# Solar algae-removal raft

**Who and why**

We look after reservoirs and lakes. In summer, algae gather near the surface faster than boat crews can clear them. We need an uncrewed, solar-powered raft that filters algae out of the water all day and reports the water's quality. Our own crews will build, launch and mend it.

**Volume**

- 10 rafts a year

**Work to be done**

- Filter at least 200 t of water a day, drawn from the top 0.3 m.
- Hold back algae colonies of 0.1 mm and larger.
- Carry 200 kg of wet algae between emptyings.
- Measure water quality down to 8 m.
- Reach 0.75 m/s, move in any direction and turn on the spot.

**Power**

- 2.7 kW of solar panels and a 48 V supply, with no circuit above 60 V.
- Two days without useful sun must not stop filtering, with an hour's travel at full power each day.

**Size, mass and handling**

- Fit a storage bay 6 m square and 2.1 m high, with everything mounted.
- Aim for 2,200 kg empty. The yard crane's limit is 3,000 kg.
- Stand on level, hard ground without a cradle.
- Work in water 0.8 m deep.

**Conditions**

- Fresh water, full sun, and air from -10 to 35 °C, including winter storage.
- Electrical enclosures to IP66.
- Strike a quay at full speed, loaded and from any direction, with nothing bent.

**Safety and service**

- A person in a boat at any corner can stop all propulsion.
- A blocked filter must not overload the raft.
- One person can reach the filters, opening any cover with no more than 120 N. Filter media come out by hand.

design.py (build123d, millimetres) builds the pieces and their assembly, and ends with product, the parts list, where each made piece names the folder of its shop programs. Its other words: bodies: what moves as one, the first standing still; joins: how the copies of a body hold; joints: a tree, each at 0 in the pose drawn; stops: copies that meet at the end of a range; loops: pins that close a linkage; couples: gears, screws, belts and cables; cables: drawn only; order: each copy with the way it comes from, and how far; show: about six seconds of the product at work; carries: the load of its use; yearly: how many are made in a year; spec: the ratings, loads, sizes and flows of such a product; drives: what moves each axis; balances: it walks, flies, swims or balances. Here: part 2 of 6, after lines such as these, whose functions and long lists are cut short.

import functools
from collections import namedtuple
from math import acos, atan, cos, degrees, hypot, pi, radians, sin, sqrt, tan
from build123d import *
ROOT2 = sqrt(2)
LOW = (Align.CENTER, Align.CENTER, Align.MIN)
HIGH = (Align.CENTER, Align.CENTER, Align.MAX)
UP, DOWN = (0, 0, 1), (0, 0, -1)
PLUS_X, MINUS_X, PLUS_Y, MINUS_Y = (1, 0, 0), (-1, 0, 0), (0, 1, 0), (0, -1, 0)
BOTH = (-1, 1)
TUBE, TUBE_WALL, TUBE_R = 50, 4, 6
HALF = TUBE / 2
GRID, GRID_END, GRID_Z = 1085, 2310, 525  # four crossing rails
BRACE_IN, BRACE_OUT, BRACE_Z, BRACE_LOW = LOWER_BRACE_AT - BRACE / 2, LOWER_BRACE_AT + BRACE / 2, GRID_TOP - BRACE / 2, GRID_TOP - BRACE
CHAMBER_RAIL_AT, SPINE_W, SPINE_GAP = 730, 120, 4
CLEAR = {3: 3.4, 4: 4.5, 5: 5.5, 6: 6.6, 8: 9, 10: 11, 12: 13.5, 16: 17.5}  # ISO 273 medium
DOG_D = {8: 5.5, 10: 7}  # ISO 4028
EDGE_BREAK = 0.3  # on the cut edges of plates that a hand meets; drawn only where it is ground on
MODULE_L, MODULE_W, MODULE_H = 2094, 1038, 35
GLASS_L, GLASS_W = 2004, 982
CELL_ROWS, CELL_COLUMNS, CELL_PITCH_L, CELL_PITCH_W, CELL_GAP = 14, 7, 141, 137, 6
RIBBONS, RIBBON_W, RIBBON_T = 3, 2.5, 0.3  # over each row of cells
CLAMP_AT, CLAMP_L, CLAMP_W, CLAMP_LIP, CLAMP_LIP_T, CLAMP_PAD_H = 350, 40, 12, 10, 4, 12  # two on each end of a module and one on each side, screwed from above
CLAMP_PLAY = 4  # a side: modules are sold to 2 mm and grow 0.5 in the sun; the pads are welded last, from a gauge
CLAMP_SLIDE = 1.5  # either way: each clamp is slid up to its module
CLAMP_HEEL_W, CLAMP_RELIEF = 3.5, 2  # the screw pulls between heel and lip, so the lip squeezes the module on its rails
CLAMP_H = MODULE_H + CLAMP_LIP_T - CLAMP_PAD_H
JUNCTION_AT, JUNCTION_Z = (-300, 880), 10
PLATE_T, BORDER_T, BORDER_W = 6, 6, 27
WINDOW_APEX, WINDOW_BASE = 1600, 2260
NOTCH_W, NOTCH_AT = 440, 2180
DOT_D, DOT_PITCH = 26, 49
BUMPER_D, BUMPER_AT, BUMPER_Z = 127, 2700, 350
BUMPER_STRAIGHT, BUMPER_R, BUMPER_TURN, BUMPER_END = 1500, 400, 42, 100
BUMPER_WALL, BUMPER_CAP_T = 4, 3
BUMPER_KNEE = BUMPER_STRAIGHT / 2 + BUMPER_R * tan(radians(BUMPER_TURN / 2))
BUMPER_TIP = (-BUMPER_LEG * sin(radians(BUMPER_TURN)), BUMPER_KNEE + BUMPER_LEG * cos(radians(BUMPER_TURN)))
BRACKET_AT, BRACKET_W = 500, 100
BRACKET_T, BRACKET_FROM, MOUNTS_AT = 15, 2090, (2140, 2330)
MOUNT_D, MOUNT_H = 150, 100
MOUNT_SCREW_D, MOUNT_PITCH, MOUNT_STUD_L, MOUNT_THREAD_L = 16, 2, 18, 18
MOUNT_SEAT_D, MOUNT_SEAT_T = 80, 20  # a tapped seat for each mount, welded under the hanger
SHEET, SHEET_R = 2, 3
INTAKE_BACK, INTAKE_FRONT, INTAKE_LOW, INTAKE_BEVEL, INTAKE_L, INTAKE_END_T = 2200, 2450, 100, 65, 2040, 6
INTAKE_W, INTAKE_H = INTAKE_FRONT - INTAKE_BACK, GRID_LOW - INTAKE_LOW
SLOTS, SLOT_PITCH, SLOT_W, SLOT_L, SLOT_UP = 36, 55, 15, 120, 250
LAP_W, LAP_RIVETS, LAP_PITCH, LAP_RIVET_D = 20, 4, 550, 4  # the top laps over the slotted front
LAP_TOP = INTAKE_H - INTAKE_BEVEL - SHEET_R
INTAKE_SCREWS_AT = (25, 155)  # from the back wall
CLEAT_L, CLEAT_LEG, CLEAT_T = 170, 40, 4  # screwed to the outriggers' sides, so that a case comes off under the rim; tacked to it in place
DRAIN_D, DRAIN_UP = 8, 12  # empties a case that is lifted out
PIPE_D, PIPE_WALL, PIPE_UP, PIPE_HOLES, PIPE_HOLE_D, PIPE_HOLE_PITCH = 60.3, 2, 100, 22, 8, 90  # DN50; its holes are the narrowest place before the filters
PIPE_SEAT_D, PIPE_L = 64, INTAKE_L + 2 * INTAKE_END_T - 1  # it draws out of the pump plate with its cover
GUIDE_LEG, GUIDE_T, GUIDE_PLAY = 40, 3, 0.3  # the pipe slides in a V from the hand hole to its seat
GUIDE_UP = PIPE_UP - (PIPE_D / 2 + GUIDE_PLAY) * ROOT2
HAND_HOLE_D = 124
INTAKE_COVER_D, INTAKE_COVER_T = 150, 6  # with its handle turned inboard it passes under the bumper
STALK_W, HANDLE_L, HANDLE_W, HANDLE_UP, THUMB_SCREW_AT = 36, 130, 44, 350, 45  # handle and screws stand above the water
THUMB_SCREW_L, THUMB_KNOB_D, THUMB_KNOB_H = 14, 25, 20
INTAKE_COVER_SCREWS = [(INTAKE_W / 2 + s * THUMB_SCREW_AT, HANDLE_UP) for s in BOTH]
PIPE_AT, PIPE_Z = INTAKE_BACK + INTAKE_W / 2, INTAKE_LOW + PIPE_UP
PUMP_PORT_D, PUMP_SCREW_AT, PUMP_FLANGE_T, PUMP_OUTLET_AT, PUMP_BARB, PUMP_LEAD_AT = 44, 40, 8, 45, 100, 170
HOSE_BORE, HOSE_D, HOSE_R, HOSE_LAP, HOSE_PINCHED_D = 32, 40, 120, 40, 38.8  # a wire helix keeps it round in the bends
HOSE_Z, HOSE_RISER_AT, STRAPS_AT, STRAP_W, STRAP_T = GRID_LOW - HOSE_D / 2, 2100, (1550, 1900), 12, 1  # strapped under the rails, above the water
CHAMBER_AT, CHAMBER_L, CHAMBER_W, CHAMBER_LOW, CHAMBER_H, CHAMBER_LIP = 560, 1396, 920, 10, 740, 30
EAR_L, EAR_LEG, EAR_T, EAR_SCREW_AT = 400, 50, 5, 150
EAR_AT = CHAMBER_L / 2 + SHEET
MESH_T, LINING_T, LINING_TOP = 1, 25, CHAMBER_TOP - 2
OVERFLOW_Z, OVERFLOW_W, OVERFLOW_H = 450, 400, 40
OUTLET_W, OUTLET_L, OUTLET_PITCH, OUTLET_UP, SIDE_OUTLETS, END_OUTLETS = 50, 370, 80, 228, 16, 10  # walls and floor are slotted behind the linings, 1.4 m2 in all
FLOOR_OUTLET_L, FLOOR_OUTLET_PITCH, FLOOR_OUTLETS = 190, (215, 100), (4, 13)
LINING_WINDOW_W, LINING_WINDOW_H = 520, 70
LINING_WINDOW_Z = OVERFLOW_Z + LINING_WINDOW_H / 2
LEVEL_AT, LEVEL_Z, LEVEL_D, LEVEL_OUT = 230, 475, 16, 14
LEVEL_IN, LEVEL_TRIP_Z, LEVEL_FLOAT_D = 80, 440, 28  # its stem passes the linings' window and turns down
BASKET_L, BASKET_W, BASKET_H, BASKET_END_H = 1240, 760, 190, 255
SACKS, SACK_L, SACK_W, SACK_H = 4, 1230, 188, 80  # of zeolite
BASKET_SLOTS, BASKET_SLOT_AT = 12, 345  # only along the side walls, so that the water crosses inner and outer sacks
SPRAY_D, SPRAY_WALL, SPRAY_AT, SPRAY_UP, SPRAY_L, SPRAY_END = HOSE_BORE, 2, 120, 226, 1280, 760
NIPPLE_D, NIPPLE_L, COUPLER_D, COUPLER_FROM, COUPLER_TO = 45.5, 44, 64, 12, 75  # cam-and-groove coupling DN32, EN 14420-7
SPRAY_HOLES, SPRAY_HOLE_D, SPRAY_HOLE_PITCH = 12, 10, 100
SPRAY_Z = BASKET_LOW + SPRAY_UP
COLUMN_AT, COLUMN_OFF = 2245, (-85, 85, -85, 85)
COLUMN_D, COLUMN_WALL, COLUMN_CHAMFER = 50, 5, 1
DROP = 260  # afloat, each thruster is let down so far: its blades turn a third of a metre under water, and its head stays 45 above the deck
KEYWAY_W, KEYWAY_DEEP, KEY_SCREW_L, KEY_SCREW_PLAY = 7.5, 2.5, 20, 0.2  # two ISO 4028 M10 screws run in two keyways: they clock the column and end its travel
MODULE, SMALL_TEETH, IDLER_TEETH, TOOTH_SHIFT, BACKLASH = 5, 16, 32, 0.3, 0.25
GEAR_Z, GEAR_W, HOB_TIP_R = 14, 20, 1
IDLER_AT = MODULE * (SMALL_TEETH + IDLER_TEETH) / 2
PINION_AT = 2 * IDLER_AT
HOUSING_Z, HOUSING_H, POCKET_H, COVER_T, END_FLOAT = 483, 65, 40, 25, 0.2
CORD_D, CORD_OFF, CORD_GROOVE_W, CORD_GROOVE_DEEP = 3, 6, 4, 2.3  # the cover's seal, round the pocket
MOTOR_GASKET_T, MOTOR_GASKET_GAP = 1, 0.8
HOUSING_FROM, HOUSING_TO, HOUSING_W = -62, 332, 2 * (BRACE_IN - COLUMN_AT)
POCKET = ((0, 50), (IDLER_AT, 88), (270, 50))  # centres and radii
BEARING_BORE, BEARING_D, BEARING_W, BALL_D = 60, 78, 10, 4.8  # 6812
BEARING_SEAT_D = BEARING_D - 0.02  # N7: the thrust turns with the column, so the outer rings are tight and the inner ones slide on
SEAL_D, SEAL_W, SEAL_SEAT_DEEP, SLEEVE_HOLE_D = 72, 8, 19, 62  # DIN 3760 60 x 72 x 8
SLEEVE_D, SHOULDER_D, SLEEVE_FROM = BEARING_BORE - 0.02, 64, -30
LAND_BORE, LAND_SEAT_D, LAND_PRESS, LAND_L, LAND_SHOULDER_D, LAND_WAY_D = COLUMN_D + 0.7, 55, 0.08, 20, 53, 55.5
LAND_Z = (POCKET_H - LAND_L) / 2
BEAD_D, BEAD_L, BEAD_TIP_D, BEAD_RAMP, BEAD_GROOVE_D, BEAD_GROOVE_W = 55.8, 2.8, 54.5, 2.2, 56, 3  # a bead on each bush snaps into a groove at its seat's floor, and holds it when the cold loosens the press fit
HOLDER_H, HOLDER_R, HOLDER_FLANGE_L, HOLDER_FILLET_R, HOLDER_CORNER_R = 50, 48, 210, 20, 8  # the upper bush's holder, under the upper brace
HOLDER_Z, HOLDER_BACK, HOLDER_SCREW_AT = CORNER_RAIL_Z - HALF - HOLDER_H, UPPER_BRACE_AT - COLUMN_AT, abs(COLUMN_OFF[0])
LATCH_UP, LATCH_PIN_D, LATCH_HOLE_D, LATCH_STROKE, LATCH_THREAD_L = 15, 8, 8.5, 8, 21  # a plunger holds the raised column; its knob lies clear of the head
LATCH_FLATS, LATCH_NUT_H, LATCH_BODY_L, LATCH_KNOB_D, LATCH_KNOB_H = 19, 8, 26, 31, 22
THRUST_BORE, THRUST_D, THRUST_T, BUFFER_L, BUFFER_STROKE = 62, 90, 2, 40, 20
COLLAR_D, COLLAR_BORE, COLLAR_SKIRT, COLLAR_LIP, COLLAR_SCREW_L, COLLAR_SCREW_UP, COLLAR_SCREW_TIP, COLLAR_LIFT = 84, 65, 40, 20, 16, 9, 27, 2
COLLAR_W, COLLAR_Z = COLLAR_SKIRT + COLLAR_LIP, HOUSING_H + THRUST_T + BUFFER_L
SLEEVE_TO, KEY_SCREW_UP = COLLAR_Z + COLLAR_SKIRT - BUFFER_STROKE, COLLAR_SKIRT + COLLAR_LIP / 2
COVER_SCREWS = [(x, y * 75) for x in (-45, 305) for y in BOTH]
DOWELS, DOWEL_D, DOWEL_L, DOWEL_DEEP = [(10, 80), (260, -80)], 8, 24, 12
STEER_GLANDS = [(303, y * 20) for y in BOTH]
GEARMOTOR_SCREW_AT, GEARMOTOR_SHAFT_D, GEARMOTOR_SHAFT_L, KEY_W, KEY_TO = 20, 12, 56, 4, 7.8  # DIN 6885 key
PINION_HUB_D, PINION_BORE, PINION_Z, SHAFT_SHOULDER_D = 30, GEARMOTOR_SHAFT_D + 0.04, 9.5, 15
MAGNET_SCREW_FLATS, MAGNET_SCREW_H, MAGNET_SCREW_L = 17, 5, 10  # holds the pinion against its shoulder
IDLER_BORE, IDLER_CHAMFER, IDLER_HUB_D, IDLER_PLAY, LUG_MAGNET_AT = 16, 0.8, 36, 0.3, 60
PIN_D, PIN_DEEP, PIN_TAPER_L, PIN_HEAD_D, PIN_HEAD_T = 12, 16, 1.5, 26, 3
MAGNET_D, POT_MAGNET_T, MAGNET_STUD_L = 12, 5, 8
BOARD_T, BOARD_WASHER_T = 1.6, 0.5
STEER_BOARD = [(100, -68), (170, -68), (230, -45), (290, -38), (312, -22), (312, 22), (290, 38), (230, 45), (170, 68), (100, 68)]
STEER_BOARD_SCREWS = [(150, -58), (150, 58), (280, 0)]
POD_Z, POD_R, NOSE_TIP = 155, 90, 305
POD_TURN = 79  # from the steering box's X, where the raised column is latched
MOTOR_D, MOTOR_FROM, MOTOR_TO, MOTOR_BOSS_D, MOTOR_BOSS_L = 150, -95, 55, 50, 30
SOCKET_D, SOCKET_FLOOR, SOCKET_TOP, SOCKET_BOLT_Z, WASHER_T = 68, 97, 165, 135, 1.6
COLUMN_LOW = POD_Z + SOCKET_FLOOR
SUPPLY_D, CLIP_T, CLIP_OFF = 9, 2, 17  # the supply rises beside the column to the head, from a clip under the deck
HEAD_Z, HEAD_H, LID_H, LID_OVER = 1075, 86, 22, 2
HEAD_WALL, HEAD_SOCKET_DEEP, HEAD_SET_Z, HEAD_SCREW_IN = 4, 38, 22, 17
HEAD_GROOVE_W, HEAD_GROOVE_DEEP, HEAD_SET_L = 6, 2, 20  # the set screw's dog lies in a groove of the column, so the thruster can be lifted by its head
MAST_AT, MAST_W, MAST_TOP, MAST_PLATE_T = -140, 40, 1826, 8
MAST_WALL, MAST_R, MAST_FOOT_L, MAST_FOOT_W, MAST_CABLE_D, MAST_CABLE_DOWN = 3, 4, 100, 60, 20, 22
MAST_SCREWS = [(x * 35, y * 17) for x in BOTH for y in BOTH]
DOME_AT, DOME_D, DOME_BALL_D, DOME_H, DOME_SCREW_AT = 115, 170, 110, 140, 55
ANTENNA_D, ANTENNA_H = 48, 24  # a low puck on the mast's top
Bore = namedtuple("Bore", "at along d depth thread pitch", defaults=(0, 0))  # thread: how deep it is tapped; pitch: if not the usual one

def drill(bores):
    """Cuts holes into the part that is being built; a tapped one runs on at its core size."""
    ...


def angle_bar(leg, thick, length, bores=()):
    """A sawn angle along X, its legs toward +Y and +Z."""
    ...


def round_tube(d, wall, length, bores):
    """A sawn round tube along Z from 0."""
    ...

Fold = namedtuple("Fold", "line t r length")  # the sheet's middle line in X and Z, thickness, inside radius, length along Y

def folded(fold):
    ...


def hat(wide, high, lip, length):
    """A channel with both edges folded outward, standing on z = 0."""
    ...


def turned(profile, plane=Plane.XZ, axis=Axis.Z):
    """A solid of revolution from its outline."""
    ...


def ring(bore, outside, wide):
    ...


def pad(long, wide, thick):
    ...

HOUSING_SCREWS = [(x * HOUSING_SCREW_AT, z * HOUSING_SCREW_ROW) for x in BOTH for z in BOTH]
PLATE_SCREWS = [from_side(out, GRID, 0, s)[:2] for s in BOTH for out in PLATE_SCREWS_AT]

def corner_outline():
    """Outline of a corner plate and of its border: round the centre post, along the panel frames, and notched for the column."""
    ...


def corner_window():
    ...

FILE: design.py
def corner_dots():
    """A square grid, kept inside the border and off the notch."""
    step, spots = DOT_PITCH / ROOT2, []
    for row in range(18):
        x = WINDOW_APEX + 40 + row * step
        ys = [(2 * k - row) * step for k in range(row + 1)]
        spots += [(x, y) for y in ys if x < NOTCH_AT - BORDER_W - DOT_D / 2 or abs(y) > NOTCH_W / 2 + BORDER_W + DOT_D / 2]
    return spots


def make_corner_plate():
    with BuildPart() as part:
        with BuildSketch():
            add(corner_outline())
            with Locations(*corner_dots()):
                Circle(DOT_D / 2, mode=Mode.SUBTRACT)
            with Locations(*PLATE_SCREWS):
                Circle(CLEAR[6] / 2, mode=Mode.SUBTRACT)
        extrude(amount=PLATE_T)
    return part.part


SINK_D = 13.5  # ISO 10642 M6


def make_corner_border():
    with BuildPart() as part:
        with BuildSketch():
            add(corner_outline())
            add(corner_window(), mode=Mode.SUBTRACT)
        extrude(amount=BORDER_T)
        with Locations(*[(x, y, BORDER_T) for x, y in PLATE_SCREWS]):
            CounterSinkHole(CLEAR[6] / 2, SINK_D / 2, counter_sink_angle=90)
    return part.part


def make_bumper():
    x, y = BUMPER_TIP
    with BuildPart() as part:
        with BuildLine() as path:
            FilletPolyline((x, -y), (0, -BUMPER_KNEE), (0, BUMPER_KNEE), (x, y), radius=BUMPER_R)
        with BuildSketch(Plane((x, -y, 0), z_dir=path.line % 0)):
            Circle(BUMPER_D / 2)
            Circle(BUMPER_D / 2 - BUMPER_WALL, mode=Mode.SUBTRACT)
        sweep(path=path.line)
    return part.part


def make_bumper_cap():
    with BuildPart() as part:
        with BuildSketch():
            Circle(BUMPER_D / 2 - 1)
            with Locations((0, 9 - BUMPER_D / 2)):
                Circle(2, mode=Mode.SUBTRACT)  # vent and drain
        extrude(amount=BUMPER_CAP_T)
    return part.part


def make_bumper_bracket():
    """Its inner end lies at the origin."""
    with BuildPart() as part:
        with BuildSketch() as outline:
            Rectangle(BUMPER_AT - BUMPER_D / 2 - BRACKET_FROM, BRACKET_W, align=(Align.MIN, Align.CENTER))
            fillet(outline.vertices().group_by(Axis.X)[0], 20)
            with Locations(*[(x - BRACKET_FROM, 0) for x in MOUNTS_AT]):
                Circle(CLEAR[MOUNT_SCREW_D] / 2, mode=Mode.SUBTRACT)
        extrude(amount=BRACKET_T)
    return part.part


def make_bumper_mount():
    r, stud, top = MOUNT_D / 2, MOUNT_SCREW_D / 2, MOUNT_H + MOUNT_STUD_L
    return turned([(0, MOUNT_THREAD_L), (stud, MOUNT_THREAD_L), (stud, 0), (r, 0), (r, MOUNT_H), (stud, MOUNT_H), (stud, top), (0, top)])


MOUNT_SEAT_BORE = Bore((0, 0, 0), UP, MOUNT_SCREW_D, MOUNT_SEAT_T + 10, MOUNT_SEAT_T + 5, MOUNT_PITCH)


def make_mount_seat():
    with BuildPart() as part:
        with BuildSketch():
            Circle(MOUNT_SEAT_D / 2)
        extrude(amount=MOUNT_SEAT_T)
        drill([MOUNT_SEAT_BORE])
    return part.part


# ---------------------------------------------------------------- solar modules, mast, cameras

GLASS_Z, GLASS_T = 28, 5


def make_module_frame():
    # a hollow section, drawn solid
    with BuildPart() as part:
        Box(MODULE_W, MODULE_L, MODULE_H, align=LOW)
        chamfer(part.edges().group_by(Axis.Z)[-1], 1.5)
        Box(MODULE_W - 70, MODULE_L - 70, GLASS_Z, align=LOW, mode=Mode.SUBTRACT)
        with Locations((0, 0, GLASS_Z)):
            Box(GLASS_W + 20, GLASS_L + 20, GLASS_T, align=LOW, mode=Mode.SUBTRACT)
            Box(GLASS_W, GLASS_L, MODULE_H, align=LOW, mode=Mode.SUBTRACT)
    return part.part


def make_module_laminate():
    with BuildPart() as part:
        with Locations((0, 0, GLASS_Z)):
            Box(GLASS_W + 20, GLASS_L + 20, GLASS_T, align=LOW)
        with Locations((*JUNCTION_AT, JUNCTION_Z)):
            Box(110, 90, GLASS_Z - JUNCTION_Z, align=LOW)  # junction box
    return part.part


def make_module_cells():
    """The cells, strung together in rows."""
    with BuildPart() as part:
        with BuildSketch(Plane.XY.offset(GLASS_Z + GLASS_T)):
            with GridLocations(CELL_PITCH_W, CELL_PITCH_L, CELL_COLUMNS, CELL_ROWS):
                Rectangle(CELL_PITCH_W - CELL_GAP, CELL_PITCH_L - CELL_GAP)
            with GridLocations(CELL_PITCH_W, 0, CELL_COLUMNS, 1):
                Rectangle(RIBBON_W, CELL_PITCH_L * (CELL_ROWS - 1))
            with Locations((0, CELL_PITCH_L * (CELL_ROWS - 1) / 2)):
                Rectangle(CELL_PITCH_W * (CELL_COLUMNS - 1), RIBBON_W)
        extrude(amount=1)
    return part.part


def make_module_ribbons():
    """Tinned ribbons along each column of cells, gathered by a bus at one end."""
    long, pitch = CELL_PITCH_L * CELL_ROWS, CELL_PITCH_W / RIBBONS
    with BuildPart() as part:
        with BuildSketch(Plane.XY.offset(GLASS_Z + GLASS_T + 1)):
            with GridLocations(pitch, 0, RIBBONS * CELL_COLUMNS, 1):
                Rectangle(RIBBON_W, long)
            with Locations((0, long / 2)):
                Rectangle(pitch * (RIBBONS * CELL_COLUMNS - 1) + RIBBON_W, 2 * RIBBON_W)
        extrude(amount=RIBBON_T)
    return part.part


def make_module_clamp():
    """Its heel stands on a pad at the origin; toward -Y its web meets the module, and its lip lies on it."""
    back, web, under = CLAMP_W / 2, -CLAMP_W / 2 - CLAMP_PLAY, CLAMP_H - CLAMP_LIP_T
    heel, lip = back - CLAMP_HEEL_W, web - CLAMP_LIP
    with BuildPart() as part:
        with BuildSketch(Plane.YZ):
            Polygon((web, CLAMP_RELIEF), (heel, CLAMP_RELIEF), (heel, 0), (back, 0), (back, CLAMP_H), (lip, CLAMP_H), (lip, under), (web, under), align=None)
        extrude(amount=CLAMP_L / 2, both=True)
        with BuildSketch():
            SlotCenterToCenter(2 * CLAMP_SLIDE, CLEAR[6], rotation=90)
        extrude(amount=CLAMP_H, mode=Mode.SUBTRACT)
    return part.part


def make_mast_foot():
    with BuildPart() as part:
        with BuildSketch():
            RectangleRounded(MAST_FOOT_L, MAST_FOOT_W, 8)
            Circle(MAST_CABLE_D / 2, mode=Mode.SUBTRACT)
            with Locations(*MAST_SCREWS):
                Circle(CLEAR[8] / 2, mode=Mode.SUBTRACT)
        extrude(amount=MAST_PLATE_T)
    return part.part


DOME_SCREWS = [(DOME_SCREW_AT * cos(radians(a)), DOME_SCREW_AT * sin(radians(a))) for a in (0, 120, 240)]
ANTENNA_BORE = Bore((0, 0, MAST_PLATE_T), DOWN, 16, MAST_PLATE_T + 12, MAST_PLATE_T + 4)

def make_mast_top():
    with BuildPart() as part:
        with BuildSketch():
            with Locations((DOME_AT / 2 - 13, 0)):
                RectangleRounded(DOME_AT + 26, 52, 6)
            with Locations((DOME_AT, 0)):
                Circle(DOME_D / 2 + 3)
        extrude(amount=MAST_PLATE_T)
        with Locations(*[(DOME_AT + x, y, MAST_PLATE_T) for x, y in DOME_SCREWS]):
            CounterSinkHole(CLEAR[6] / 2, SINK_D / 2, counter_sink_angle=90)
        drill([ANTENNA_BORE])
    return part.part


def make_dome_camera():
    ball_z = DOME_BALL_D / 2 - DOME_H
    with BuildPart() as part:
        add(turned([(0, 0), (DOME_D / 2, 0), (DOME_D / 2, -32), (DOME_BALL_D / 2 + 8, ball_z + 8), (0, ball_z + 8)]))
        with Locations((0, 0, ball_z)):
            Sphere(DOME_BALL_D / 2)
        with Locations(Plane((0, 0, ball_z), z_dir=(2, -1, -1)).offset(DOME_BALL_D / 2 - 6)):
            Cylinder(20, 10, align=LOW, mode=Mode.SUBTRACT)  # window
        drill([Bore((x, y, 0), DOWN, 6, 12) for x, y in DOME_SCREWS])
    return part.part


def make_antenna():
    r = ANTENNA_D / 2
    return turned([(4, -10), (8, -10), (8, 0), (r, 0), (r, ANTENNA_H - 10), (r - 4, ANTENNA_H - 3), (r - 12, ANTENNA_H), (0, ANTENNA_H), (0, 0), (4, 0)])


def make_underwater_camera():
    with BuildPart() as part:
        with Locations((0, 0, 15)):
            Box(40, 40, 30)
        with Locations((0, 0, 60)):
            Cylinder(35, 110, rotation=(0, 90, 0))
        with Locations((55, 0, 60)):
            Sphere(28)
        drill([Bore((0, 0, 0), UP, 8, 20)])
    return part.part


# ---------------------------------------------------------------- water path

MITRE = SHEET / 2 * tan(radians(22.5))
INTAKE_TOP_FOLD = Fold([(0, INTAKE_H - SHEET / 2), (INTAKE_W - INTAKE_BEVEL - MITRE, INTAKE_H - SHEET / 2),
                        (INTAKE_W - SHEET / 2, INTAKE_H - INTAKE_BEVEL - MITRE), (INTAKE_W - SHEET / 2, LAP_TOP - LAP_W)], SHEET, SHEET_R, INTAKE_L)
LAP_BORES = [Bore((INTAKE_W, (k - (LAP_RIVETS - 1) / 2) * LAP_PITCH, LAP_TOP - LAP_W / 2), MINUS_X, LAP_RIVET_D + 0.2, SHEET) for k in range(LAP_RIVETS)]
INTAKE_BACK_FOLD = Fold([(SHEET / 2, INTAKE_H - SHEET), (SHEET / 2, SHEET / 2), (INTAKE_W, SHEET / 2)], SHEET, SHEET_R, INTAKE_L)
CLEAT_AT = sum(INTAKE_SCREWS_AT) / 2
CLEAT_BORES = [Bore((x - CLEAT_AT, CLEAT_T, HALF), MINUS_Y, CLEAR[8], CLEAT_T + 4) for x in INTAKE_SCREWS_AT]
PUMP_SCREWS = [(x * PUMP_SCREW_AT, y * PUMP_SCREW_AT) for x in BOTH for y in BOTH]
PUMP_PLATE_BORES = [Bore((INTAKE_W / 2 + x, PIPE_UP + y, INTAKE_END_T), DOWN, 6, INTAKE_END_T + 6, INTAKE_END_T + 3) for x, y in PUMP_SCREWS]
INTAKE_END_BORES = [Bore((x, y, INTAKE_END_T), DOWN, 6, INTAKE_END_T + 6, INTAKE_END_T + 3) for x, y in INTAKE_COVER_SCREWS]
PIPE_BORES = [Bore((s * PIPE_D / 2, 0, PIPE_L / 2 + (k - (PIPE_HOLES - 1) / 2) * PIPE_HOLE_PITCH), (-s, 0, 0), PIPE_HOLE_D, 10) for k in range(PIPE_HOLES) for s in BOTH]


def make_intake_front():
    """X runs along the case, Y up from its underside."""
    with BuildPart() as part:
        with BuildSketch():
            with Locations((0, SHEET)):
                Rectangle(INTAKE_L, LAP_TOP - SHEET, align=(Align.CENTER, Align.MIN))
            with Locations((0, SLOT_UP)), GridLocations(SLOT_PITCH, 0, SLOTS, 1):
                SlotOverall(SLOT_L, SLOT_W, rotation=90, mode=Mode.SUBTRACT)
            with Locations(*[bore.at[1:] for bore in LAP_BORES]):
                Circle(LAP_BORES[0].d / 2, mode=Mode.SUBTRACT)
        extrude(amount=SHEET)
    return part.part


def make_intake_top():
    with BuildPart() as part:
        add(folded(INTAKE_TOP_FOLD))
        long_edges = part.edges().filter_by(Axis.Y)
        chamfer([long_edges.group_by(Axis.X)[0].sort_by(Axis.Z)[-1], long_edges.group_by(Axis.Z)[0].sort_by(Axis.X)[-1]], EDGE_BREAK)
        drill(LAP_BORES)
    return part.part


def make_lap_rivet():
    head, high, grip = 3.5, 2.4, 2 * SHEET
    with BuildPart() as part:
        with BuildSketch(Plane.XZ):
            with BuildLine():
                Polyline((head, 0), (LAP_RIVET_D / 2, 0), (LAP_RIVET_D / 2, -grip / 2), (0, -grip / 2), (0, high))
                TangentArc((0, high), (head, 0), tangent=(1, 0))
            make_face()
        revolve(axis=Axis.Z)
        mirror(about=Plane.XY.offset(-grip / 2))
    return part.part


def make_intake_back():
    """The floor's front edge is free; the others are welded."""
    with BuildPart() as part:
        add(folded(INTAKE_BACK_FOLD))
        chamfer(part.edges().filter_by(Axis.Y).group_by(Axis.X)[-1], EDGE_BREAK)
    return part.part


def intake_wall():
    with BuildPart() as part:
        with BuildSketch() as outline:
            Polygon((0, 0), (INTAKE_W, 0), (INTAKE_W, INTAKE_H - INTAKE_BEVEL), (INTAKE_W - INTAKE_BEVEL, INTAKE_H), (0, INTAKE_H), align=None)
            fillet(outline.vertices(), 2)
            with Locations((INTAKE_W / 2, SLOT_UP)), GridLocations(SLOT_PITCH, 0, 4, 1):
                SlotOverall(SLOT_L, SLOT_W, rotation=90, mode=Mode.SUBTRACT)
        extrude(amount=INTAKE_END_T)
    return part.part


def make_intake_end():
    """The hand hole ends below in the V of the pipe's guide."""
    with BuildPart() as part:
        add(intake_wall())
        with BuildSketch():
            with Locations((INTAKE_W / 2, PIPE_UP)):
                Circle(HAND_HOLE_D / 2)
            with Locations(Pos(INTAKE_W / 2, GUIDE_UP) * Rot(0, 0, 45)):
                Rectangle(HAND_HOLE_D, HAND_HOLE_D, align=(Align.MIN, Align.MIN), mode=Mode.INTERSECT)
            with Locations((INTAKE_W / 2, DRAIN_UP)):
                Circle(DRAIN_D / 2)
        extrude(amount=INTAKE_END_T, mode=Mode.SUBTRACT)
        drill(INTAKE_END_BORES)
    return part.part


def make_intake_cover():
    """Shuts the hand hole, where the pump's suction holds it, and carries the filter pipe."""
    with BuildPart() as part:
        with BuildSketch():
            with Locations((INTAKE_W / 2, PIPE_UP)):
                Circle(INTAKE_COVER_D / 2)
                Rectangle(STALK_W, HANDLE_UP - PIPE_UP, align=(Align.CENTER, Align.MIN))
            with Locations((INTAKE_W / 2, HANDLE_UP)):
                SlotOverall(HANDLE_L, HANDLE_W)
            with Locations(*INTAKE_COVER_SCREWS):
                Circle(CLEAR[6] / 2, mode=Mode.SUBTRACT)
        extrude(amount=INTAKE_COVER_T)
    return part.part


def make_thumb_screw():
    # the sleeve that keeps it in the cover is left off
    r = THUMB_KNOB_D / 2
    return turned([(0, -THUMB_SCREW_L), (3, -THUMB_SCREW_L), (3, 0), (7, 0), (7, THUMB_KNOB_H / 2), (r, THUMB_KNOB_H / 2), (r, THUMB_KNOB_H - 1), (r - 1, THUMB_KNOB_H), (0, THUMB_KNOB_H)])


def make_pipe_guide():
    return angle_bar(GUIDE_LEG, GUIDE_T, INTAKE_L)


def make_intake_cleat():
    return angle_bar(CLEAT_LEG, CLEAT_T, CLEAT_L, CLEAT_BORES)


def make_pump_plate():
    with BuildPart() as part:
        add(intake_wall())
        drill([Bore((INTAKE_W / 2, PIPE_UP, 0), UP, PIPE_SEAT_D, INTAKE_END_T), *PUMP_PLATE_BORES])
    return part.part


def make_filter_pipe():
    return round_tube(PIPE_D, PIPE_WALL, PIPE_L, PIPE_BORES)


def make_pump():
    """Z runs away from the intake case; the outlet points along X."""
    with BuildPart() as part:
        with BuildSketch():
            RectangleRounded(100, 100, 8)
            with Locations(*PUMP_SCREWS):
                Circle(CLEAR[6] / 2, mode=Mode.SUBTRACT)
        extrude(amount=PUMP_FLANGE_T)
        add(turned([(0, 0), (32, 0), (32, 18), (46, 24), (46, 68), (36, 72), (36, 192), (28, 200), (0, 200)]))
        with Locations(Plane((0, 0, PUMP_OUTLET_AT), z_dir=PLUS_X)):
            Cylinder(HOSE_BORE / 2, PUMP_BARB, align=LOW)
            Cylinder(HOSE_BORE / 2 - 3, PUMP_BARB, align=LOW, mode=Mode.SUBTRACT)
        add(turned([(0, 0), (PUMP_PORT_D / 2, 0), (PUMP_PORT_D / 2, 29), (41, 29), (41, 61), (4.05, 61), (4.05, 90), (16, 90), (16, 160), (4.05, 160), (4.05, 176), (0, 176)]), mode=Mode.SUBTRACT)
    return part.part


def make_impeller():
    with BuildPart() as part:
        add(turned([(0, 44), (6, 44), (8, 55), (34, 55), (34, 59), (4, 59), (4, 90.5), (15, 90.5), (15, 159.5), (4, 159.5), (4, 175), (0, 175)]))
        with BuildSketch(Plane.XY.offset(55)):
            with PolarLocations(22, 6):
                Rectangle(22, 2.5, rotation=35)
        extrude(amount=-22)
    return part.part


HOSE_OUT = INTAKE_L / 2 + INTAKE_END_T + PUMP_OUTLET_AT
HOSE_START = PIPE_AT - PUMP_BARB + HOSE_LAP
HOSE_RISER = [(HOSE_START, PIPE_Z), (HOSE_RISER_AT, PIPE_Z), (HOSE_RISER_AT, HOSE_Z), (1230, HOSE_Z)]
SHORT_HOSE = [*[(HOSE_OUT, out, z) for out, z in HOSE_RISER], (900, 1000, HOSE_Z), (900, CHAMBER_AT + SPRAY_AT, HOSE_Z),
              (900, CHAMBER_AT + SPRAY_AT, SPRAY_Z), (SPRAY_END - HOSE_LAP, CHAMBER_AT + SPRAY_AT, SPRAY_Z)]
LONG_HOSE = [*[(out, HOSE_OUT, z) for out, z in HOSE_RISER], (1000, 800, HOSE_Z), (1000, CHAMBER_AT - SPRAY_AT, HOSE_Z),
             (1000, CHAMBER_AT - SPRAY_AT, SPRAY_Z), (SPRAY_END - HOSE_LAP, CHAMBER_AT - SPRAY_AT, SPRAY_Z)]


def hose(points):
    with BuildPart() as part:
        with BuildLine() as path:
            FilletPolyline(*points, radius=HOSE_R)
        with BuildSketch(Plane(points[0], z_dir=Vector(points[1]) - Vector(points[0]))):
            Circle(HOSE_D / 2)
            Circle(HOSE_BORE / 2, mode=Mode.SUBTRACT)
        sweep(path=path.line)
    return part.part


def make_short_hose():
    return hose(SHORT_HOSE)


def make_long_hose():
    return hose(LONG_HOSE)


def make_hose_strap():
    """Lies round a rail, whose axis is Z, and round the hose under it."""
    corner = HALF - TUBE_R
    rounds = [(Vector(HOSE_OUT - GRID, HOSE_Z - GRID_Z), HOSE_D / 2), *[(Vector(x * corner, y * corner), TUBE_R) for x, y in ((1, -1), (1, 1), (-1, 1))]]
    with BuildPart() as part:
        with BuildSketch():
            for grow, mode in ((STRAP_T, Mode.ADD), (0, Mode.SUBTRACT)):
                touches = []
                for (a, ra), (b, rb) in zip(rounds, [*rounds[1:], rounds[0]]):
                    out = (b - a).normalized().rotate(Axis.Z, -degrees(acos((ra - rb) / (b - a).length)))
                    touches.append((a + out * (ra + grow), b + out * (rb + grow)))
                with BuildLine():
                    for (start, end), (after, _) in zip(touches, [*touches[1:], touches[0]]):
                        Line(start, end)
                        TangentArc(end, after, tangent=end - start)
                make_face(mode=mode)
        extrude(amount=STRAP_W / 2, both=True)
    return part.part


def make_spray_nipple():
    r, bore = NIPPLE_D / 2, SPRAY_D / 2 - SPRAY_WALL
    return turned([(bore, 0), (r, 0), (r, 20), (r - 2.5, 23), (r - 2.5, 27), (r, 30), (r, NIPPLE_L), (bore, NIPPLE_L)])


def make_spray_coupler():
    """Two cam levers lock it on the nipple; its tail takes the hose."""
    r, seat, tail, end = COUPLER_D / 2, NIPPLE_D / 2 + 0.1, HOSE_BORE / 2, SPRAY_END - SPRAY_L / 2
    with BuildPart() as part:
        add(turned([(seat, COUPLER_FROM), (r, COUPLER_FROM), (r, NIPPLE_L + 8), (tail + 4, NIPPLE_L + 16), (tail + 4, COUPLER_TO), (tail, COUPLER_TO), (tail, end), (tail - 3, end),
                    (tail - 3, NIPPLE_L), (seat, NIPPLE_L)]))
        with Locations((0, 0, COUPLER_FROM + 6)), GridLocations(0, COUPLER_D + 6, 1, 2):
            Box(12, 10, COUPLER_TO - COUPLER_FROM - 6, align=LOW)
    return part.part


def make_spray_plug():
    r = SPRAY_D / 2 - SPRAY_WALL
    return turned([(0, 20), (r - 1, 20), (r, 18), (r, 0), (r + 4, 0), (r + 4, -4), (6, -4), (6, -16), (0, -16)])


def make_level_switch():
    """Its flange and seal bear on the wall's inside, below z = 0, and its float hangs toward -X."""
    r, drop = LEVEL_D / 2, LEVEL_Z - LEVEL_TRIP_Z
    with BuildPart() as part:
        add(turned([(0, LEVEL_OUT), (r, LEVEL_OUT), (r, -SHEET), (r + 4, -SHEET), (r + 4, -10), (5, -10), (5, -LEVEL_IN - 6), (0, -LEVEL_IN - 6)]))
        with Locations(Plane((0, 0, -LEVEL_IN), z_dir=MINUS_X)):
            Cylinder(4, drop + LEVEL_FLOAT_D, align=LOW)
            with Locations((0, 0, drop)):
                Cylinder(LEVEL_FLOAT_D / 2, LEVEL_FLOAT_D)
    return part.part


def make_hose_clip():
    """A band with an ear that is pinched shut."""
    band = 0.7
    with BuildPart() as part:
        with BuildSketch():
            for grow, mode in ((band, Mode.ADD), (0, Mode.SUBTRACT)):
                Circle(HOSE_PINCHED_D / 2 + grow, mode=mode)
                with Locations((HOSE_D / 2 + 1, 0)):
                    Rectangle(8.6 + 2 * grow, 6.6 + 2 * grow, mode=mode)
        extrude(amount=9)
    return part.part


CHAMBER = hat(CHAMBER_W, CHAMBER_H, CHAMBER_LIP, CHAMBER_L)
BASKET = hat(BASKET_W, BASKET_H, (CHAMBER_W - BASKET_W) / 2 + CHAMBER_LIP, BASKET_L)
EAR_BORES = [Bore((s * EAR_SCREW_AT, CHAMBER_RAIL_AT - EAR_AT, EAR_T), DOWN, CLEAR[8], EAR_T + 4) for s in BOTH]
SPRAY_BORES = [Bore((SPRAY_D / 2, 0, SPRAY_L / 2 + (k - (SPRAY_HOLES - 1) / 2) * SPRAY_HOLE_PITCH), MINUS_X, SPRAY_HOLE_D, 8) for k in range(SPRAY_HOLES)]


def slotted_trough(fold, slot, pitch, count):
    with BuildPart() as part:
        add(folded(fold))
        with BuildSketch():
            with GridLocations(*pitch, *count):
                SlotOverall(*slot)
        extrude(amount=SHEET, mode=Mode.SUBTRACT)
    return part.part


def wall_outlets(count):
    with BuildSketch() as outlets:
        with Locations((0, OUTLET_UP)), GridLocations(OUTLET_PITCH, 0, count, 1):
            SlotOverall(OUTLET_L, OUTLET_W, rotation=90)
    return outlets.sketch


def make_chamber():
    with BuildPart() as part:
        add(slotted_trough(CHAMBER, (FLOOR_OUTLET_L, OUTLET_W), FLOOR_OUTLET_PITCH, FLOOR_OUTLETS))
        extrude(Plane.YZ * wall_outlets(SIDE_OUTLETS), amount=CHAMBER_W, both=True, mode=Mode.SUBTRACT)
    return part.part


def make_basket():
    return slotted_trough(BASKET, (80, 5, 90), (2 * BASKET_SLOT_AT, 100), (2, BASKET_SLOTS))


def end_wall(wide, high, holes):
    """Closes the end of a trough."""
    with BuildPart() as part:
        with BuildSketch():
            RectangleRounded(wide, high, 3, align=(Align.CENTER, Align.MIN))
            for x, y, long, across in holes:
                with Locations((x, y)):
                    if long > across:
                        SlotOverall(long, across, mode=Mode.SUBTRACT)
                    else:
                        Circle(across / 2, mode=Mode.SUBTRACT)
        extrude(amount=SHEET)
    return part.part


BASKET_OVERFLOW = (0, BASKET_H - 25, 300, 24)  # spills into the chamber when the catch mats are full


def make_chamber_end():
    with BuildPart() as part:
        add(end_wall(CHAMBER_W, CHAMBER_H, [(0, OVERFLOW_Z + OVERFLOW_H / 2 - CHAMBER_LOW, OVERFLOW_W, OVERFLOW_H), (LEVEL_AT, LEVEL_Z - CHAMBER_LOW, 0, LEVEL_D + 0.5)]))
        extrude(wall_outlets(END_OUTLETS), amount=SHEET, dir=UP, mode=Mode.SUBTRACT)
    return part.part


def make_basket_end():
    return end_wall(BASKET_W, BASKET_END_H, [BASKET_OVERFLOW, *[(s * SPRAY_AT, SPRAY_UP, 0, SPRAY_D + 0.4) for s in BOTH]])


def make_chamber_ear():
    return angle_bar(EAR_LEG, EAR_T, EAR_L, EAR_BORES)


def make_spray_bar():
    return round_tube(SPRAY_D, SPRAY_WALL, SPRAY_L, SPRAY_BORES)


def lined_room(layer):
    """Length, width and floor height of the room that a lining fills: 0 is the outer one."""
    inset = MESH_T + SHEET_R + layer * LINING_T
    return CHAMBER_L - 2 * inset, CHAMBER_W - 2 * (SHEET + inset), CHAMBER_LOW + SHEET + MESH_T + layer * LINING_T


def make_mesh_liner():
    long, wide, floor = lined_room(0)
    with BuildPart() as part:
        Box(long + 2 * MESH_T, wide + 2 * MESH_T, LINING_TOP - floor + MESH_T, align=LOW)
        with Locations((0, 0, MESH_T)):
            Box(long, wide, LINING_TOP, align=LOW, mode=Mode.SUBTRACT)
        with Locations((0, 0, LINING_WINDOW_Z - floor + MESH_T)):
            Box(CHAMBER_L, LINING_WINDOW_W, LINING_WINDOW_H, mode=Mode.SUBTRACT)
    return part.part


def lining(layer, where):
    long, wide, floor = lined_room(layer)
    high = LINING_TOP - floor - LINING_T
    with BuildPart() as part:
        with BuildSketch():
            Rectangle(*{"floor": (long, wide), "side": (long, high), "end": (wide - 2 * LINING_T, high)}[where])
            if where == "end":
                with Locations((0, LINING_WINDOW_Z - LINING_TOP + high / 2)):
                    RectangleRounded(LINING_WINDOW_W, LINING_WINDOW_H, 10, mode=Mode.SUBTRACT)
        extrude(amount=LINING_T)
    return part.part


def make_fine_floor_mat():
    return lining(0, "floor")


def make_fine_side_mat():
    return lining(0, "side")


def make_fine_end_mat():
    return lining(0, "end")


def make_coarse_floor_mat():
    return lining(1, "floor")


def make_coarse_side_mat():
    return lining(1, "side")


def make_coarse_end_mat():
    return lining(1, "end")


def make_catch_mat():
    """Lies on a sack, spreads the jets, and holds the bulk of the algae where a hand lifts them out."""
    return pad(SACK_W, SACK_L, LINING_T)


def make_zeolite():
    with BuildPart() as part:
        Box(SACK_W, SACK_L, SACK_H, align=LOW)
        fillet(part.edges(), 15)
    return part.part


# ---------------------------------------------------------------- steering

def gear_outline(teeth, shift, phase=0):
    """Involute teeth of 20 degrees, the first one at the angle phase."""
    pressure, pitch = radians(20), MODULE * teeth / 2
    base, tip, root = pitch * cos(pressure), pitch + MODULE * (1 + shift), pitch - MODULE * (1.25 - shift)
    involute = lambda angle: tan(angle) - angle
    thick = MODULE * (pi / 2 + 2 * shift * tan(pressure)) - BACKLASH
    half = lambda r: thick / 2 / pitch + involute(pressure) - involute(acos(base / r))
    # below the involute the flank is the path of the hob's rounded tip
    land = (pi * MODULE - thick) / 2 - (pitch - root) * tan(pressure) - HOB_TIP_R * tan(pi / 4 - pressure / 2)
    flank = []
    for lean in map(radians, (0, 25, 45, 58, 65, 70)):
        rolled = (pitch - root - HOB_TIP_R) * tan(lean)
        x, y = rolled + HOB_TIP_R * sin(lean), root + HOB_TIP_R * (1 - cos(lean))
        flank.append((hypot(x, y), pi / teeth - atan(x / y) - (land - rolled) / pitch))
    start = flank.pop()[0]
    flank += [(r, half(r)) for r in (start + (tip - start) * f for f in (0, 0.15, 0.4, 0.7, 1))]
    polar = lambda r, angle: (r * cos(angle), r * sin(angle))
    with BuildSketch() as outline:
        with BuildLine():
            for k in range(teeth):
                at = radians(phase) + 2 * pi * k / teeth
                rise, fall = ([polar(r, at + way * a) for r, a in flank] for way in BOTH)
                Spline(*rise)
                ThreePointArc(rise[-1], polar(tip, at), fall[-1])
                Spline(*fall)
                ThreePointArc(fall[0], polar(root, at + pi / teeth), polar(root, at + 2 * pi / teeth - flank[0][1]))
        make_face()
    return outline.sketch


def pocket_points(inset=0):
    """Where the gear pocket's arcs and straights meet, on its +Y side from the column's end, with the radius of each arc."""
    points = []
    for (x0, r0), (x1, r1) in zip(POCKET, POCKET[1:]):
        lean = (r0 - r1) / (x1 - x0)
        points += [(x + (r - inset) * lean, (r - inset) * sqrt(1 - lean**2)) for x, r in ((x0, r0), (x1, r1))]
    return points, [r - inset for _, r in POCKET]


def pocket_outline(grow=0):
    points, _ = pocket_points(-grow)
    with BuildSketch() as outline:
        Polygon(*[(x, -y) for x, y in points], *points[::-1], align=None)
        for x, r in POCKET:
            with Locations((x, 0)):
                Circle(r + grow)
    return outline.sketch


LEAD_IN = 0.5
HOUSING_MID = (HOUSING_FROM + HOUSING_TO) / 2
GEARMOTOR_SCREWS = [(x * GEARMOTOR_SCREW_AT, y * GEARMOTOR_SCREW_AT) for x in BOTH for y in BOTH]
SHAFT_HOLE_D = 16
HOUSING_COVER_BORES = [Bore((x, y, 0), UP, 8, 22, 17) for x, y in COVER_SCREWS]
HOUSING_DOWEL_BORES = [Bore((x, y, 0), UP, DOWEL_D, DOWEL_DEEP + 1) for x, y in DOWELS]
HOUSING_PIN_BORE = Bore((IDLER_AT, 0, POCKET_H), UP, PIN_D, PIN_DEEP + 1)
HOUSING_MOTOR_BORES = [Bore((PINION_AT + x, y, HOUSING_H), DOWN, CLEAR[5], HOUSING_H - POCKET_H) for x, y in GEARMOTOR_SCREWS]
HOUSING_SHAFT_BORE = Bore((PINION_AT, 0, HOUSING_H), DOWN, SHAFT_HOLE_D, HOUSING_H - POCKET_H)
HOUSING_GLAND_BORES = [Bore((x, y, HOUSING_H), DOWN, 16, HOUSING_H - POCKET_H, 12) for x, y in STEER_GLANDS]
HOUSING_SIDE_BORES = [Bore((abs(COLUMN_OFF[0]) + x, s * HOUSING_W / 2, BRACE_Z + z - HOUSING_Z), (0, -s, 0), 10, 21, 18.5) for x, z in HOUSING_SCREWS for s in BOTH]
COVER_BORES = [Bore((x, y, 0), DOWN, CLEAR[8], COVER_T) for x, y in COVER_SCREWS]
COVER_DOWEL_BORES = [Bore((x, y, 0), DOWN, DOWEL_D + 0.05, DOWEL_DEEP + 1) for x, y in DOWELS]
COVER_BOARD_BORES = [Bore((x, y, 0), DOWN, 3, 11, 8) for x, y in STEER_BOARD_SCREWS]


def bearing_seat(z, way):
    """Seats for a bearing and its lip seal, sunk from the face at z."""
    steps = [(0, 0), (BEARING_SEAT_D / 2 + LEAD_IN, 0), (BEARING_SEAT_D / 2, LEAD_IN), (BEARING_SEAT_D / 2, BEARING_W), (SEAL_D / 2, BEARING_W),
             (SEAL_D / 2, SEAL_SEAT_DEEP), (SLEEVE_HOLE_D / 2, SEAL_SEAT_DEEP), (SLEEVE_HOLE_D / 2, COVER_T), (0, COVER_T)]
    return turned([(r, z + way * deep) for r, deep in steps])


def make_steering_housing():
    with BuildPart() as part:
        with Locations((HOUSING_MID, 0)):
            Box(HOUSING_TO - HOUSING_FROM, HOUSING_W, HOUSING_H, align=LOW)
        extrude(pocket_outline(), amount=POCKET_H, dir=UP, mode=Mode.SUBTRACT)
        extrude(pocket_outline(CORD_OFF + CORD_GROOVE_W / 2) - pocket_outline(CORD_OFF - CORD_GROOVE_W / 2), amount=CORD_GROOVE_DEEP, dir=UP, mode=Mode.SUBTRACT)
        add(bearing_seat(POCKET_H, 1), mode=Mode.SUBTRACT)
        drill([*HOUSING_COVER_BORES, *HOUSING_DOWEL_BORES, HOUSING_PIN_BORE, *HOUSING_MOTOR_BORES, HOUSING_SHAFT_BORE, *HOUSING_GLAND_BORES, *HOUSING_SIDE_BORES])
    return part.part


def make_steering_cover():
    with BuildPart() as part:
        with Locations((HOUSING_MID, 0)):
            Box(HOUSING_TO - HOUSING_FROM, HOUSING_W, COVER_T, align=HIGH)
        add(bearing_seat(0, -1), mode=Mode.SUBTRACT)
        drill([*COVER_BORES, *COVER_DOWEL_BORES, *COVER_BOARD_BORES])
    return part.part


def make_cover_seal():
    path = pocket_outline(CORD_OFF).wire()
    with BuildPart() as part:
        with BuildSketch(Plane(path @ 0, z_dir=path % 0)):
            Circle(CORD_D / 2)
        sweep(path=path)
    return part.part


def make_gearmotor_gasket():
    with BuildPart() as part:
        with BuildSketch():
            RectangleRounded(GEARBOX_W, GEARBOX_W, 6)
            Circle(SHAFT_HOLE_D / 2, mode=Mode.SUBTRACT)
            with Locations(*GEARMOTOR_SCREWS):
                Circle(CLEAR[5] / 2, mode=Mode.SUBTRACT)
        extrude(amount=MOTOR_GASKET_T)
    return part.part


def make_cable_clip():
    """Its tab lies under z = 0, and the cable runs along X."""
    outside = SUPPLY_D / 2 + CLIP_T
    with BuildPart() as part:
        with BuildSketch(Plane.YZ):
            Polygon((-8, -CLIP_T), (CLIP_OFF, -CLIP_T), (CLIP_OFF, 0), (-8, 0), align=None)
            with Locations((CLIP_OFF, -outside)):
                Circle(outside)
                Circle(SUPPLY_D / 2, mode=Mode.SUBTRACT)
        extrude(amount=7.5, both=True)
        drill([Bore((0, 0, 0), DOWN, 8.4, CLIP_T)])
    return part.part


KEY_WAYS = (MINUS_X, PLUS_X)
KEY_SCREW_BORES = [Bore(tuple(Vector(way) * COLLAR_D / 2 + (0, 0, KEY_SCREW_UP)), tuple(-Vector(way)), 10, 26, 22) for way in KEY_WAYS]
COLLAR_SCREW_BORE = Bore((0, COLLAR_D / 2, COLLAR_SCREW_UP), MINUS_Y, 10, 18, 14)  # its dog drives the collar, from a slot in the sleeve

DRIVE_SLOT_L, DRIVE_SLOT_MID = BUFFER_STROKE + COLLAR_LIFT + KEYWAY_W, COLLAR_Z + COLLAR_SCREW_UP + (COLLAR_LIFT - BUFFER_STROKE) / 2
HOLDER_SCREW_BORES = [Bore((HOLDER_BACK, s * HOLDER_SCREW_AT, HOLDER_H), DOWN, 10, 28, 24) for s in BOTH]
HOLDER_LATCH_BORES = [Bore((0, s * HOLDER_R, LATCH_UP), (0, -s, 0), 16, 32, 26) for s in BOTH]  # one for each hand of corner


def make_steering_sleeve():
    """Carries the column's lower bush and the last gear of the train."""
    seat, shoulder, low, land, high = (d / 2 for d in (SLEEVE_D, SHOULDER_D, LAND_SHOULDER_D, LAND_SEAT_D, LAND_WAY_D))
    with BuildPart() as part:
        extrude(Plane.XY.offset(GEAR_Z) * gear_outline(SMALL_TEETH, TOOTH_SHIFT), amount=GEAR_W, dir=UP)
        add(turned([(0, SLEEVE_FROM), (seat - 1, SLEEVE_FROM), (seat, SLEEVE_FROM + 1), (seat, END_FLOAT), (shoulder, END_FLOAT), (shoulder, POCKET_H),
                    (seat, POCKET_H), (seat, SLEEVE_TO - 1), (seat - 1, SLEEVE_TO), (0, SLEEVE_TO)]))
        add(turned([(0, SLEEVE_FROM), (low + 1, SLEEVE_FROM), (low, SLEEVE_FROM + 1), (low, LAND_Z), (land, LAND_Z), (land, LAND_Z + LAND_L), (high, LAND_Z + LAND_L + 1),
                    (high, SLEEVE_TO), (0, SLEEVE_TO)]), mode=Mode.SUBTRACT)
        with Locations((0, 0, LAND_Z)):
            Cylinder(BEAD_GROOVE_D / 2, BEAD_GROOVE_W, align=LOW, mode=Mode.SUBTRACT)
        with BuildSketch(Plane((0, 0, DRIVE_SLOT_MID), x_dir=UP, z_dir=PLUS_Y)):
            SlotOverall(DRIVE_SLOT_L, KEYWAY_W)
        extrude(amount=SLEEVE_D, mode=Mode.SUBTRACT)
    return part.part


def make_column_bush():
    """It goes in bead first; the column then keeps the bead from closing."""
    bore, seat, bead = LAND_BORE / 2, (LAND_SEAT_D + LAND_PRESS) / 2, BEAD_D / 2
    return turned([(bore + LEAD_IN, 0), (BEAD_TIP_D / 2, 0), (bead, BEAD_RAMP), (bead, BEAD_L), (seat, BEAD_L), (seat, LAND_L), (bore, LAND_L), (bore, LEAD_IN)])


def make_column_holder():
    """Its origin lies on the column's axis, and its flange toward -X."""
    seat, floor = LAND_SEAT_D / 2, HOLDER_H - LAND_L
    with BuildPart() as part:
        with BuildSketch() as outline:
            with Locations((HOLDER_BACK, 0)):
                RectangleRounded(TUBE, HOLDER_FLANGE_L, HOLDER_CORNER_R)
            Rectangle(-HOLDER_BACK, 2 * HOLDER_R, align=(Align.MAX, Align.CENTER))
            fillet(outline.vertices().filter_by(lambda v: v.X < -1 and abs(abs(v.Y) - HOLDER_R) < 0.01), HOLDER_FILLET_R)
            Circle(HOLDER_R)
            Circle(LAND_SHOULDER_D / 2, mode=Mode.SUBTRACT)
        extrude(amount=HOLDER_H)
        add(turned([(0, floor), (seat, floor), (seat, HOLDER_H - LEAD_IN), (seat + LEAD_IN, HOLDER_H), (0, HOLDER_H)]), mode=Mode.SUBTRACT)
        with Locations((0, 0, floor)):
            Cylinder(BEAD_GROOVE_D / 2, BEAD_GROOVE_W, align=LOW, mode=Mode.SUBTRACT)
        drill([*HOLDER_SCREW_BORES, *HOLDER_LATCH_BORES])
    return part.part


LATCH_COLLAR_D, LATCH_COLLAR_L = 11, 4


def make_latch_body():
    """Its hexagon bears on z = 0, and its thread points down."""
    bore, room, travel = LATCH_PIN_D / 2 + 0.05, LATCH_COLLAR_D / 2 + 0.05, LATCH_COLLAR_L + LATCH_STROKE
    with BuildPart() as part:
        with BuildSketch():
            RegularPolygon(LATCH_FLATS / 2, 6, major_radius=False)
        extrude(amount=LATCH_NUT_H)
        with Locations((0, 0, -LATCH_THREAD_L)):
            Cylinder(8, LATCH_THREAD_L + LATCH_BODY_L, align=LOW)
            Cylinder(bore, LATCH_THREAD_L + LATCH_BODY_L, align=LOW, mode=Mode.SUBTRACT)
        Cylinder(room, travel, align=LOW, mode=Mode.SUBTRACT)
    return part.part


def make_latch_pin():
    r, collar, knob, tip, top = LATCH_PIN_D / 2, LATCH_COLLAR_D / 2, LATCH_KNOB_D / 2, -LATCH_THREAD_L - LATCH_STROKE, LATCH_BODY_L + LATCH_KNOB_H
    return turned([(0, tip), (r - LEAD_IN, tip), (r, tip + LEAD_IN), (r, 0), (collar, 0), (collar, LATCH_COLLAR_L), (r, LATCH_COLLAR_L), (r, LATCH_BODY_L),
                   (9, LATCH_BODY_L), (9, top - 11), (knob, top - 7), (knob, top - 2), (knob - 4, top), (0, top)])


def make_depth_collar():
    """A cap over the sleeve's end: its lip follows the column and holds the key screws close to it."""
    r, skirt, lip = COLLAR_D / 2, COLLAR_BORE / 2, LAND_BORE / 2
    with BuildPart() as part:
        add(turned([(skirt + 1, 0), (r - 1, 0), (r, 1), (r, COLLAR_W), (lip, COLLAR_W), (lip, COLLAR_SKIRT + 1), (lip + 1, COLLAR_SKIRT), (skirt, COLLAR_SKIRT), (skirt, 1)]))
        drill([*KEY_SCREW_BORES, COLLAR_SCREW_BORE])
    return part.part


IDLER_HUB_TOP = POCKET_H - IDLER_PLAY - GEAR_Z
IDLER_MAGNET_BORE = Bore((LUG_MAGNET_AT, 0, 0), UP, 4, MAGNET_STUD_L + 5, MAGNET_STUD_L + 2)


def make_idler():
    with BuildPart() as part:
        extrude(gear_outline(IDLER_TEETH, -TOOTH_SHIFT, 180 / IDLER_TEETH), amount=GEAR_W, dir=UP)
        Cylinder(IDLER_HUB_D / 2, IDLER_HUB_TOP, align=LOW)
        drill([Bore((0, 0, 0), UP, IDLER_BORE, IDLER_HUB_TOP), IDLER_MAGNET_BORE])
        chamfer([edge for edge in part.edges().filter_by(GeomType.CIRCLE) if abs(edge.radius - IDLER_BORE / 2) < 0.01], IDLER_CHAMFER)
    return part.part


def make_limit_magnet():
    return turned([(0, MAGNET_STUD_L), (2, MAGNET_STUD_L), (2, 0), (MAGNET_D / 2, 0), (MAGNET_D / 2, -POT_MAGNET_T), (0, -POT_MAGNET_T)])


JOURNAL_D, JOURNAL_L, PIN_PRESS_D = IDLER_BORE - 0.15, POCKET_H - GEAR_Z + 0.05, PIN_D + 0.04


def make_idler_pin():
    """Its shoulder is at z = 0."""
    r = PIN_PRESS_D / 2
    return turned([(0, PIN_DEEP), (r - LEAD_IN, PIN_DEEP), (r, PIN_DEEP - PIN_TAPER_L), (r, 0), (JOURNAL_D / 2, 0), (JOURNAL_D / 2, -JOURNAL_L),
                   (PIN_HEAD_D / 2, -JOURNAL_L), (PIN_HEAD_D / 2, -JOURNAL_L - PIN_HEAD_T), (0, -JOURNAL_L - PIN_HEAD_T)])


PINION_HUB_L = GEAR_Z - PINION_Z


def make_pinion():
    with BuildPart() as part:
        extrude(gear_outline(SMALL_TEETH, TOOTH_SHIFT), amount=GEAR_W, dir=UP)
        Cylinder(PINION_HUB_D / 2, PINION_HUB_L, align=HIGH)
        with BuildSketch():
            Circle(PINION_BORE / 2)
            Rectangle(KEY_TO, KEY_W, align=(Align.MIN, Align.CENTER))
        extrude(amount=GEAR_W, both=True, mode=Mode.SUBTRACT)
    return part.part


GEARBOX_W, GEARBOX_H, GEARMOTOR_L = 58, 42, 115


def make_gearmotor():
    """Stands on its mounting face; the output shaft leaves it downward and the motor lies toward -X."""
    with BuildPart() as part:
        with BuildSketch():
            RectangleRounded(GEARBOX_W, GEARBOX_W, 6)
        extrude(amount=GEARBOX_H)
        with Locations(Plane((0, 0, GEARBOX_H / 2 + 1), z_dir=MINUS_X)):
            Cylinder(19, GEARMOTOR_L, align=LOW)
        drill([Bore((0, 0, 0), UP, GEARMOTOR_SHAFT_D + 0.05, 30), *[Bore((x, y, 0), UP, 5, 12) for x, y in GEARMOTOR_SCREWS]])
    return part.part


def make_steering_shaft():
    r, shoulder = GEARMOTOR_SHAFT_D / 2, GEAR_Z + GEAR_W - HOUSING_H - MOTOR_GASKET_GAP
    with BuildPart() as part:
        add(turned([(0, 30), (r, 30), (r, -1), (SHAFT_SHOULDER_D / 2, -1), (SHAFT_SHOULDER_D / 2, shoulder), (r, shoulder), (r, LEAD_IN - GEARMOTOR_SHAFT_L),
                    (r - LEAD_IN, -GEARMOTOR_SHAFT_L), (0, -GEARMOTOR_SHAFT_L)]))
        with Locations((0, 0, 2 - GEARMOTOR_SHAFT_L)):
            Box(KEY_TO - 0.3, KEY_W, 20, align=(Align.MIN, Align.CENTER, Align.MIN))
        drill([Bore((0, 0, -GEARMOTOR_SHAFT_L), UP, 5, MAGNET_SCREW_L + 3)])
    return part.part


def make_encoder_magnet():
    with BuildPart() as part:
        with BuildSketch():
            RegularPolygon(MAGNET_SCREW_FLATS / 2, 6, major_radius=False)
        extrude(amount=-MAGNET_SCREW_H)
        Cylinder(2.5, MAGNET_SCREW_L, align=LOW)
    return part.part


def ball_row(play=0):
    with BuildPart() as part:
        with Locations((0, 0, BEARING_W / 2)):
            Torus((BEARING_BORE + BEARING_D) / 4, BALL_D / 2 + play)
    return part.part


def make_bearing_inner():
    with BuildPart() as part:
        add(ring(BEARING_BORE, 66, BEARING_W))
        add(ball_row(0.05), mode=Mode.SUBTRACT)
    return part.part


def make_bearing_outer():
    # with its balls and seals, drawn as one
    with BuildPart() as part:
        add(turned([(33.05, 0.6), (35.8, 0.6), (35.8, 0), (BEARING_D / 2, 0), (BEARING_D / 2, BEARING_W), (35.8, BEARING_W), (35.8, BEARING_W - 0.6), (33.05, BEARING_W - 0.6)]))
        add(ball_row())
    return part.part


def lip_seal(bore, outside, wide):
    """Open toward +Z."""
    r, big = bore / 2, outside / 2
    return turned([(r + 1, 0), (big, 0), (big, wide), (big - 1.5, wide), (big - 1.5, 1.8), (r + 2.4, 1.8), (r + 2.4, wide - 1), (r + 0.6, wide - 1), (r, wide - 2.5)])


def make_steering_seal():
    return lip_seal(BEARING_BORE, SEAL_D, SEAL_W)


def make_steering_board():
    with BuildPart() as part:
        with BuildSketch():
            Polygon(*STEER_BOARD, align=None)
            with Locations(*STEER_BOARD_SCREWS):
                Circle(1.6, mode=Mode.SUBTRACT)
        extrude(amount=BOARD_T)
    return part.part


# ---------------------------------------------------------------- thruster

BOLT_WAY = Vector(PLUS_Y).rotate(Axis.Z, POD_TURN)
COLUMN_BORES = [Bore(tuple(BOLT_WAY * COLUMN_D / 2 + (0, 0, POD_Z + SOCKET_BOLT_Z - COLUMN_LOW)), tuple(-BOLT_WAY), 8.2, COLUMN_D + 4),
                Bore((COLUMN_D / 2, 0, HOLDER_Z + LATCH_UP - (LATCH_HOLE_D - LATCH_PIN_D) / 2 - COLUMN_LOW), MINUS_X, LATCH_HOLE_D, 2 * COLUMN_WALL)]
KEYWAY_L, KEYWAY_MID = DROP + DOG_D[10], HOUSING_Z + COLLAR_Z + KEY_SCREW_UP + DROP / 2 - COLUMN_LOW
HEAD_GROOVE_Z = HEAD_Z + HEAD_SET_Z - HEAD_GROOVE_W / 2 - COLUMN_LOW
MOTOR_BACK, MOTOR_FRONT = MOTOR_FROM - MOTOR_BOSS_L, MOTOR_TO + MOTOR_BOSS_L
SOCKET_BORE = COLUMN_D + 0.6
SOCKET_PAD_D, SOCKET_PAD_H, LEAD_WAY_D = 20, 1, 36
SOCKET_FLAT = SOCKET_D / 2 + SOCKET_PAD_H
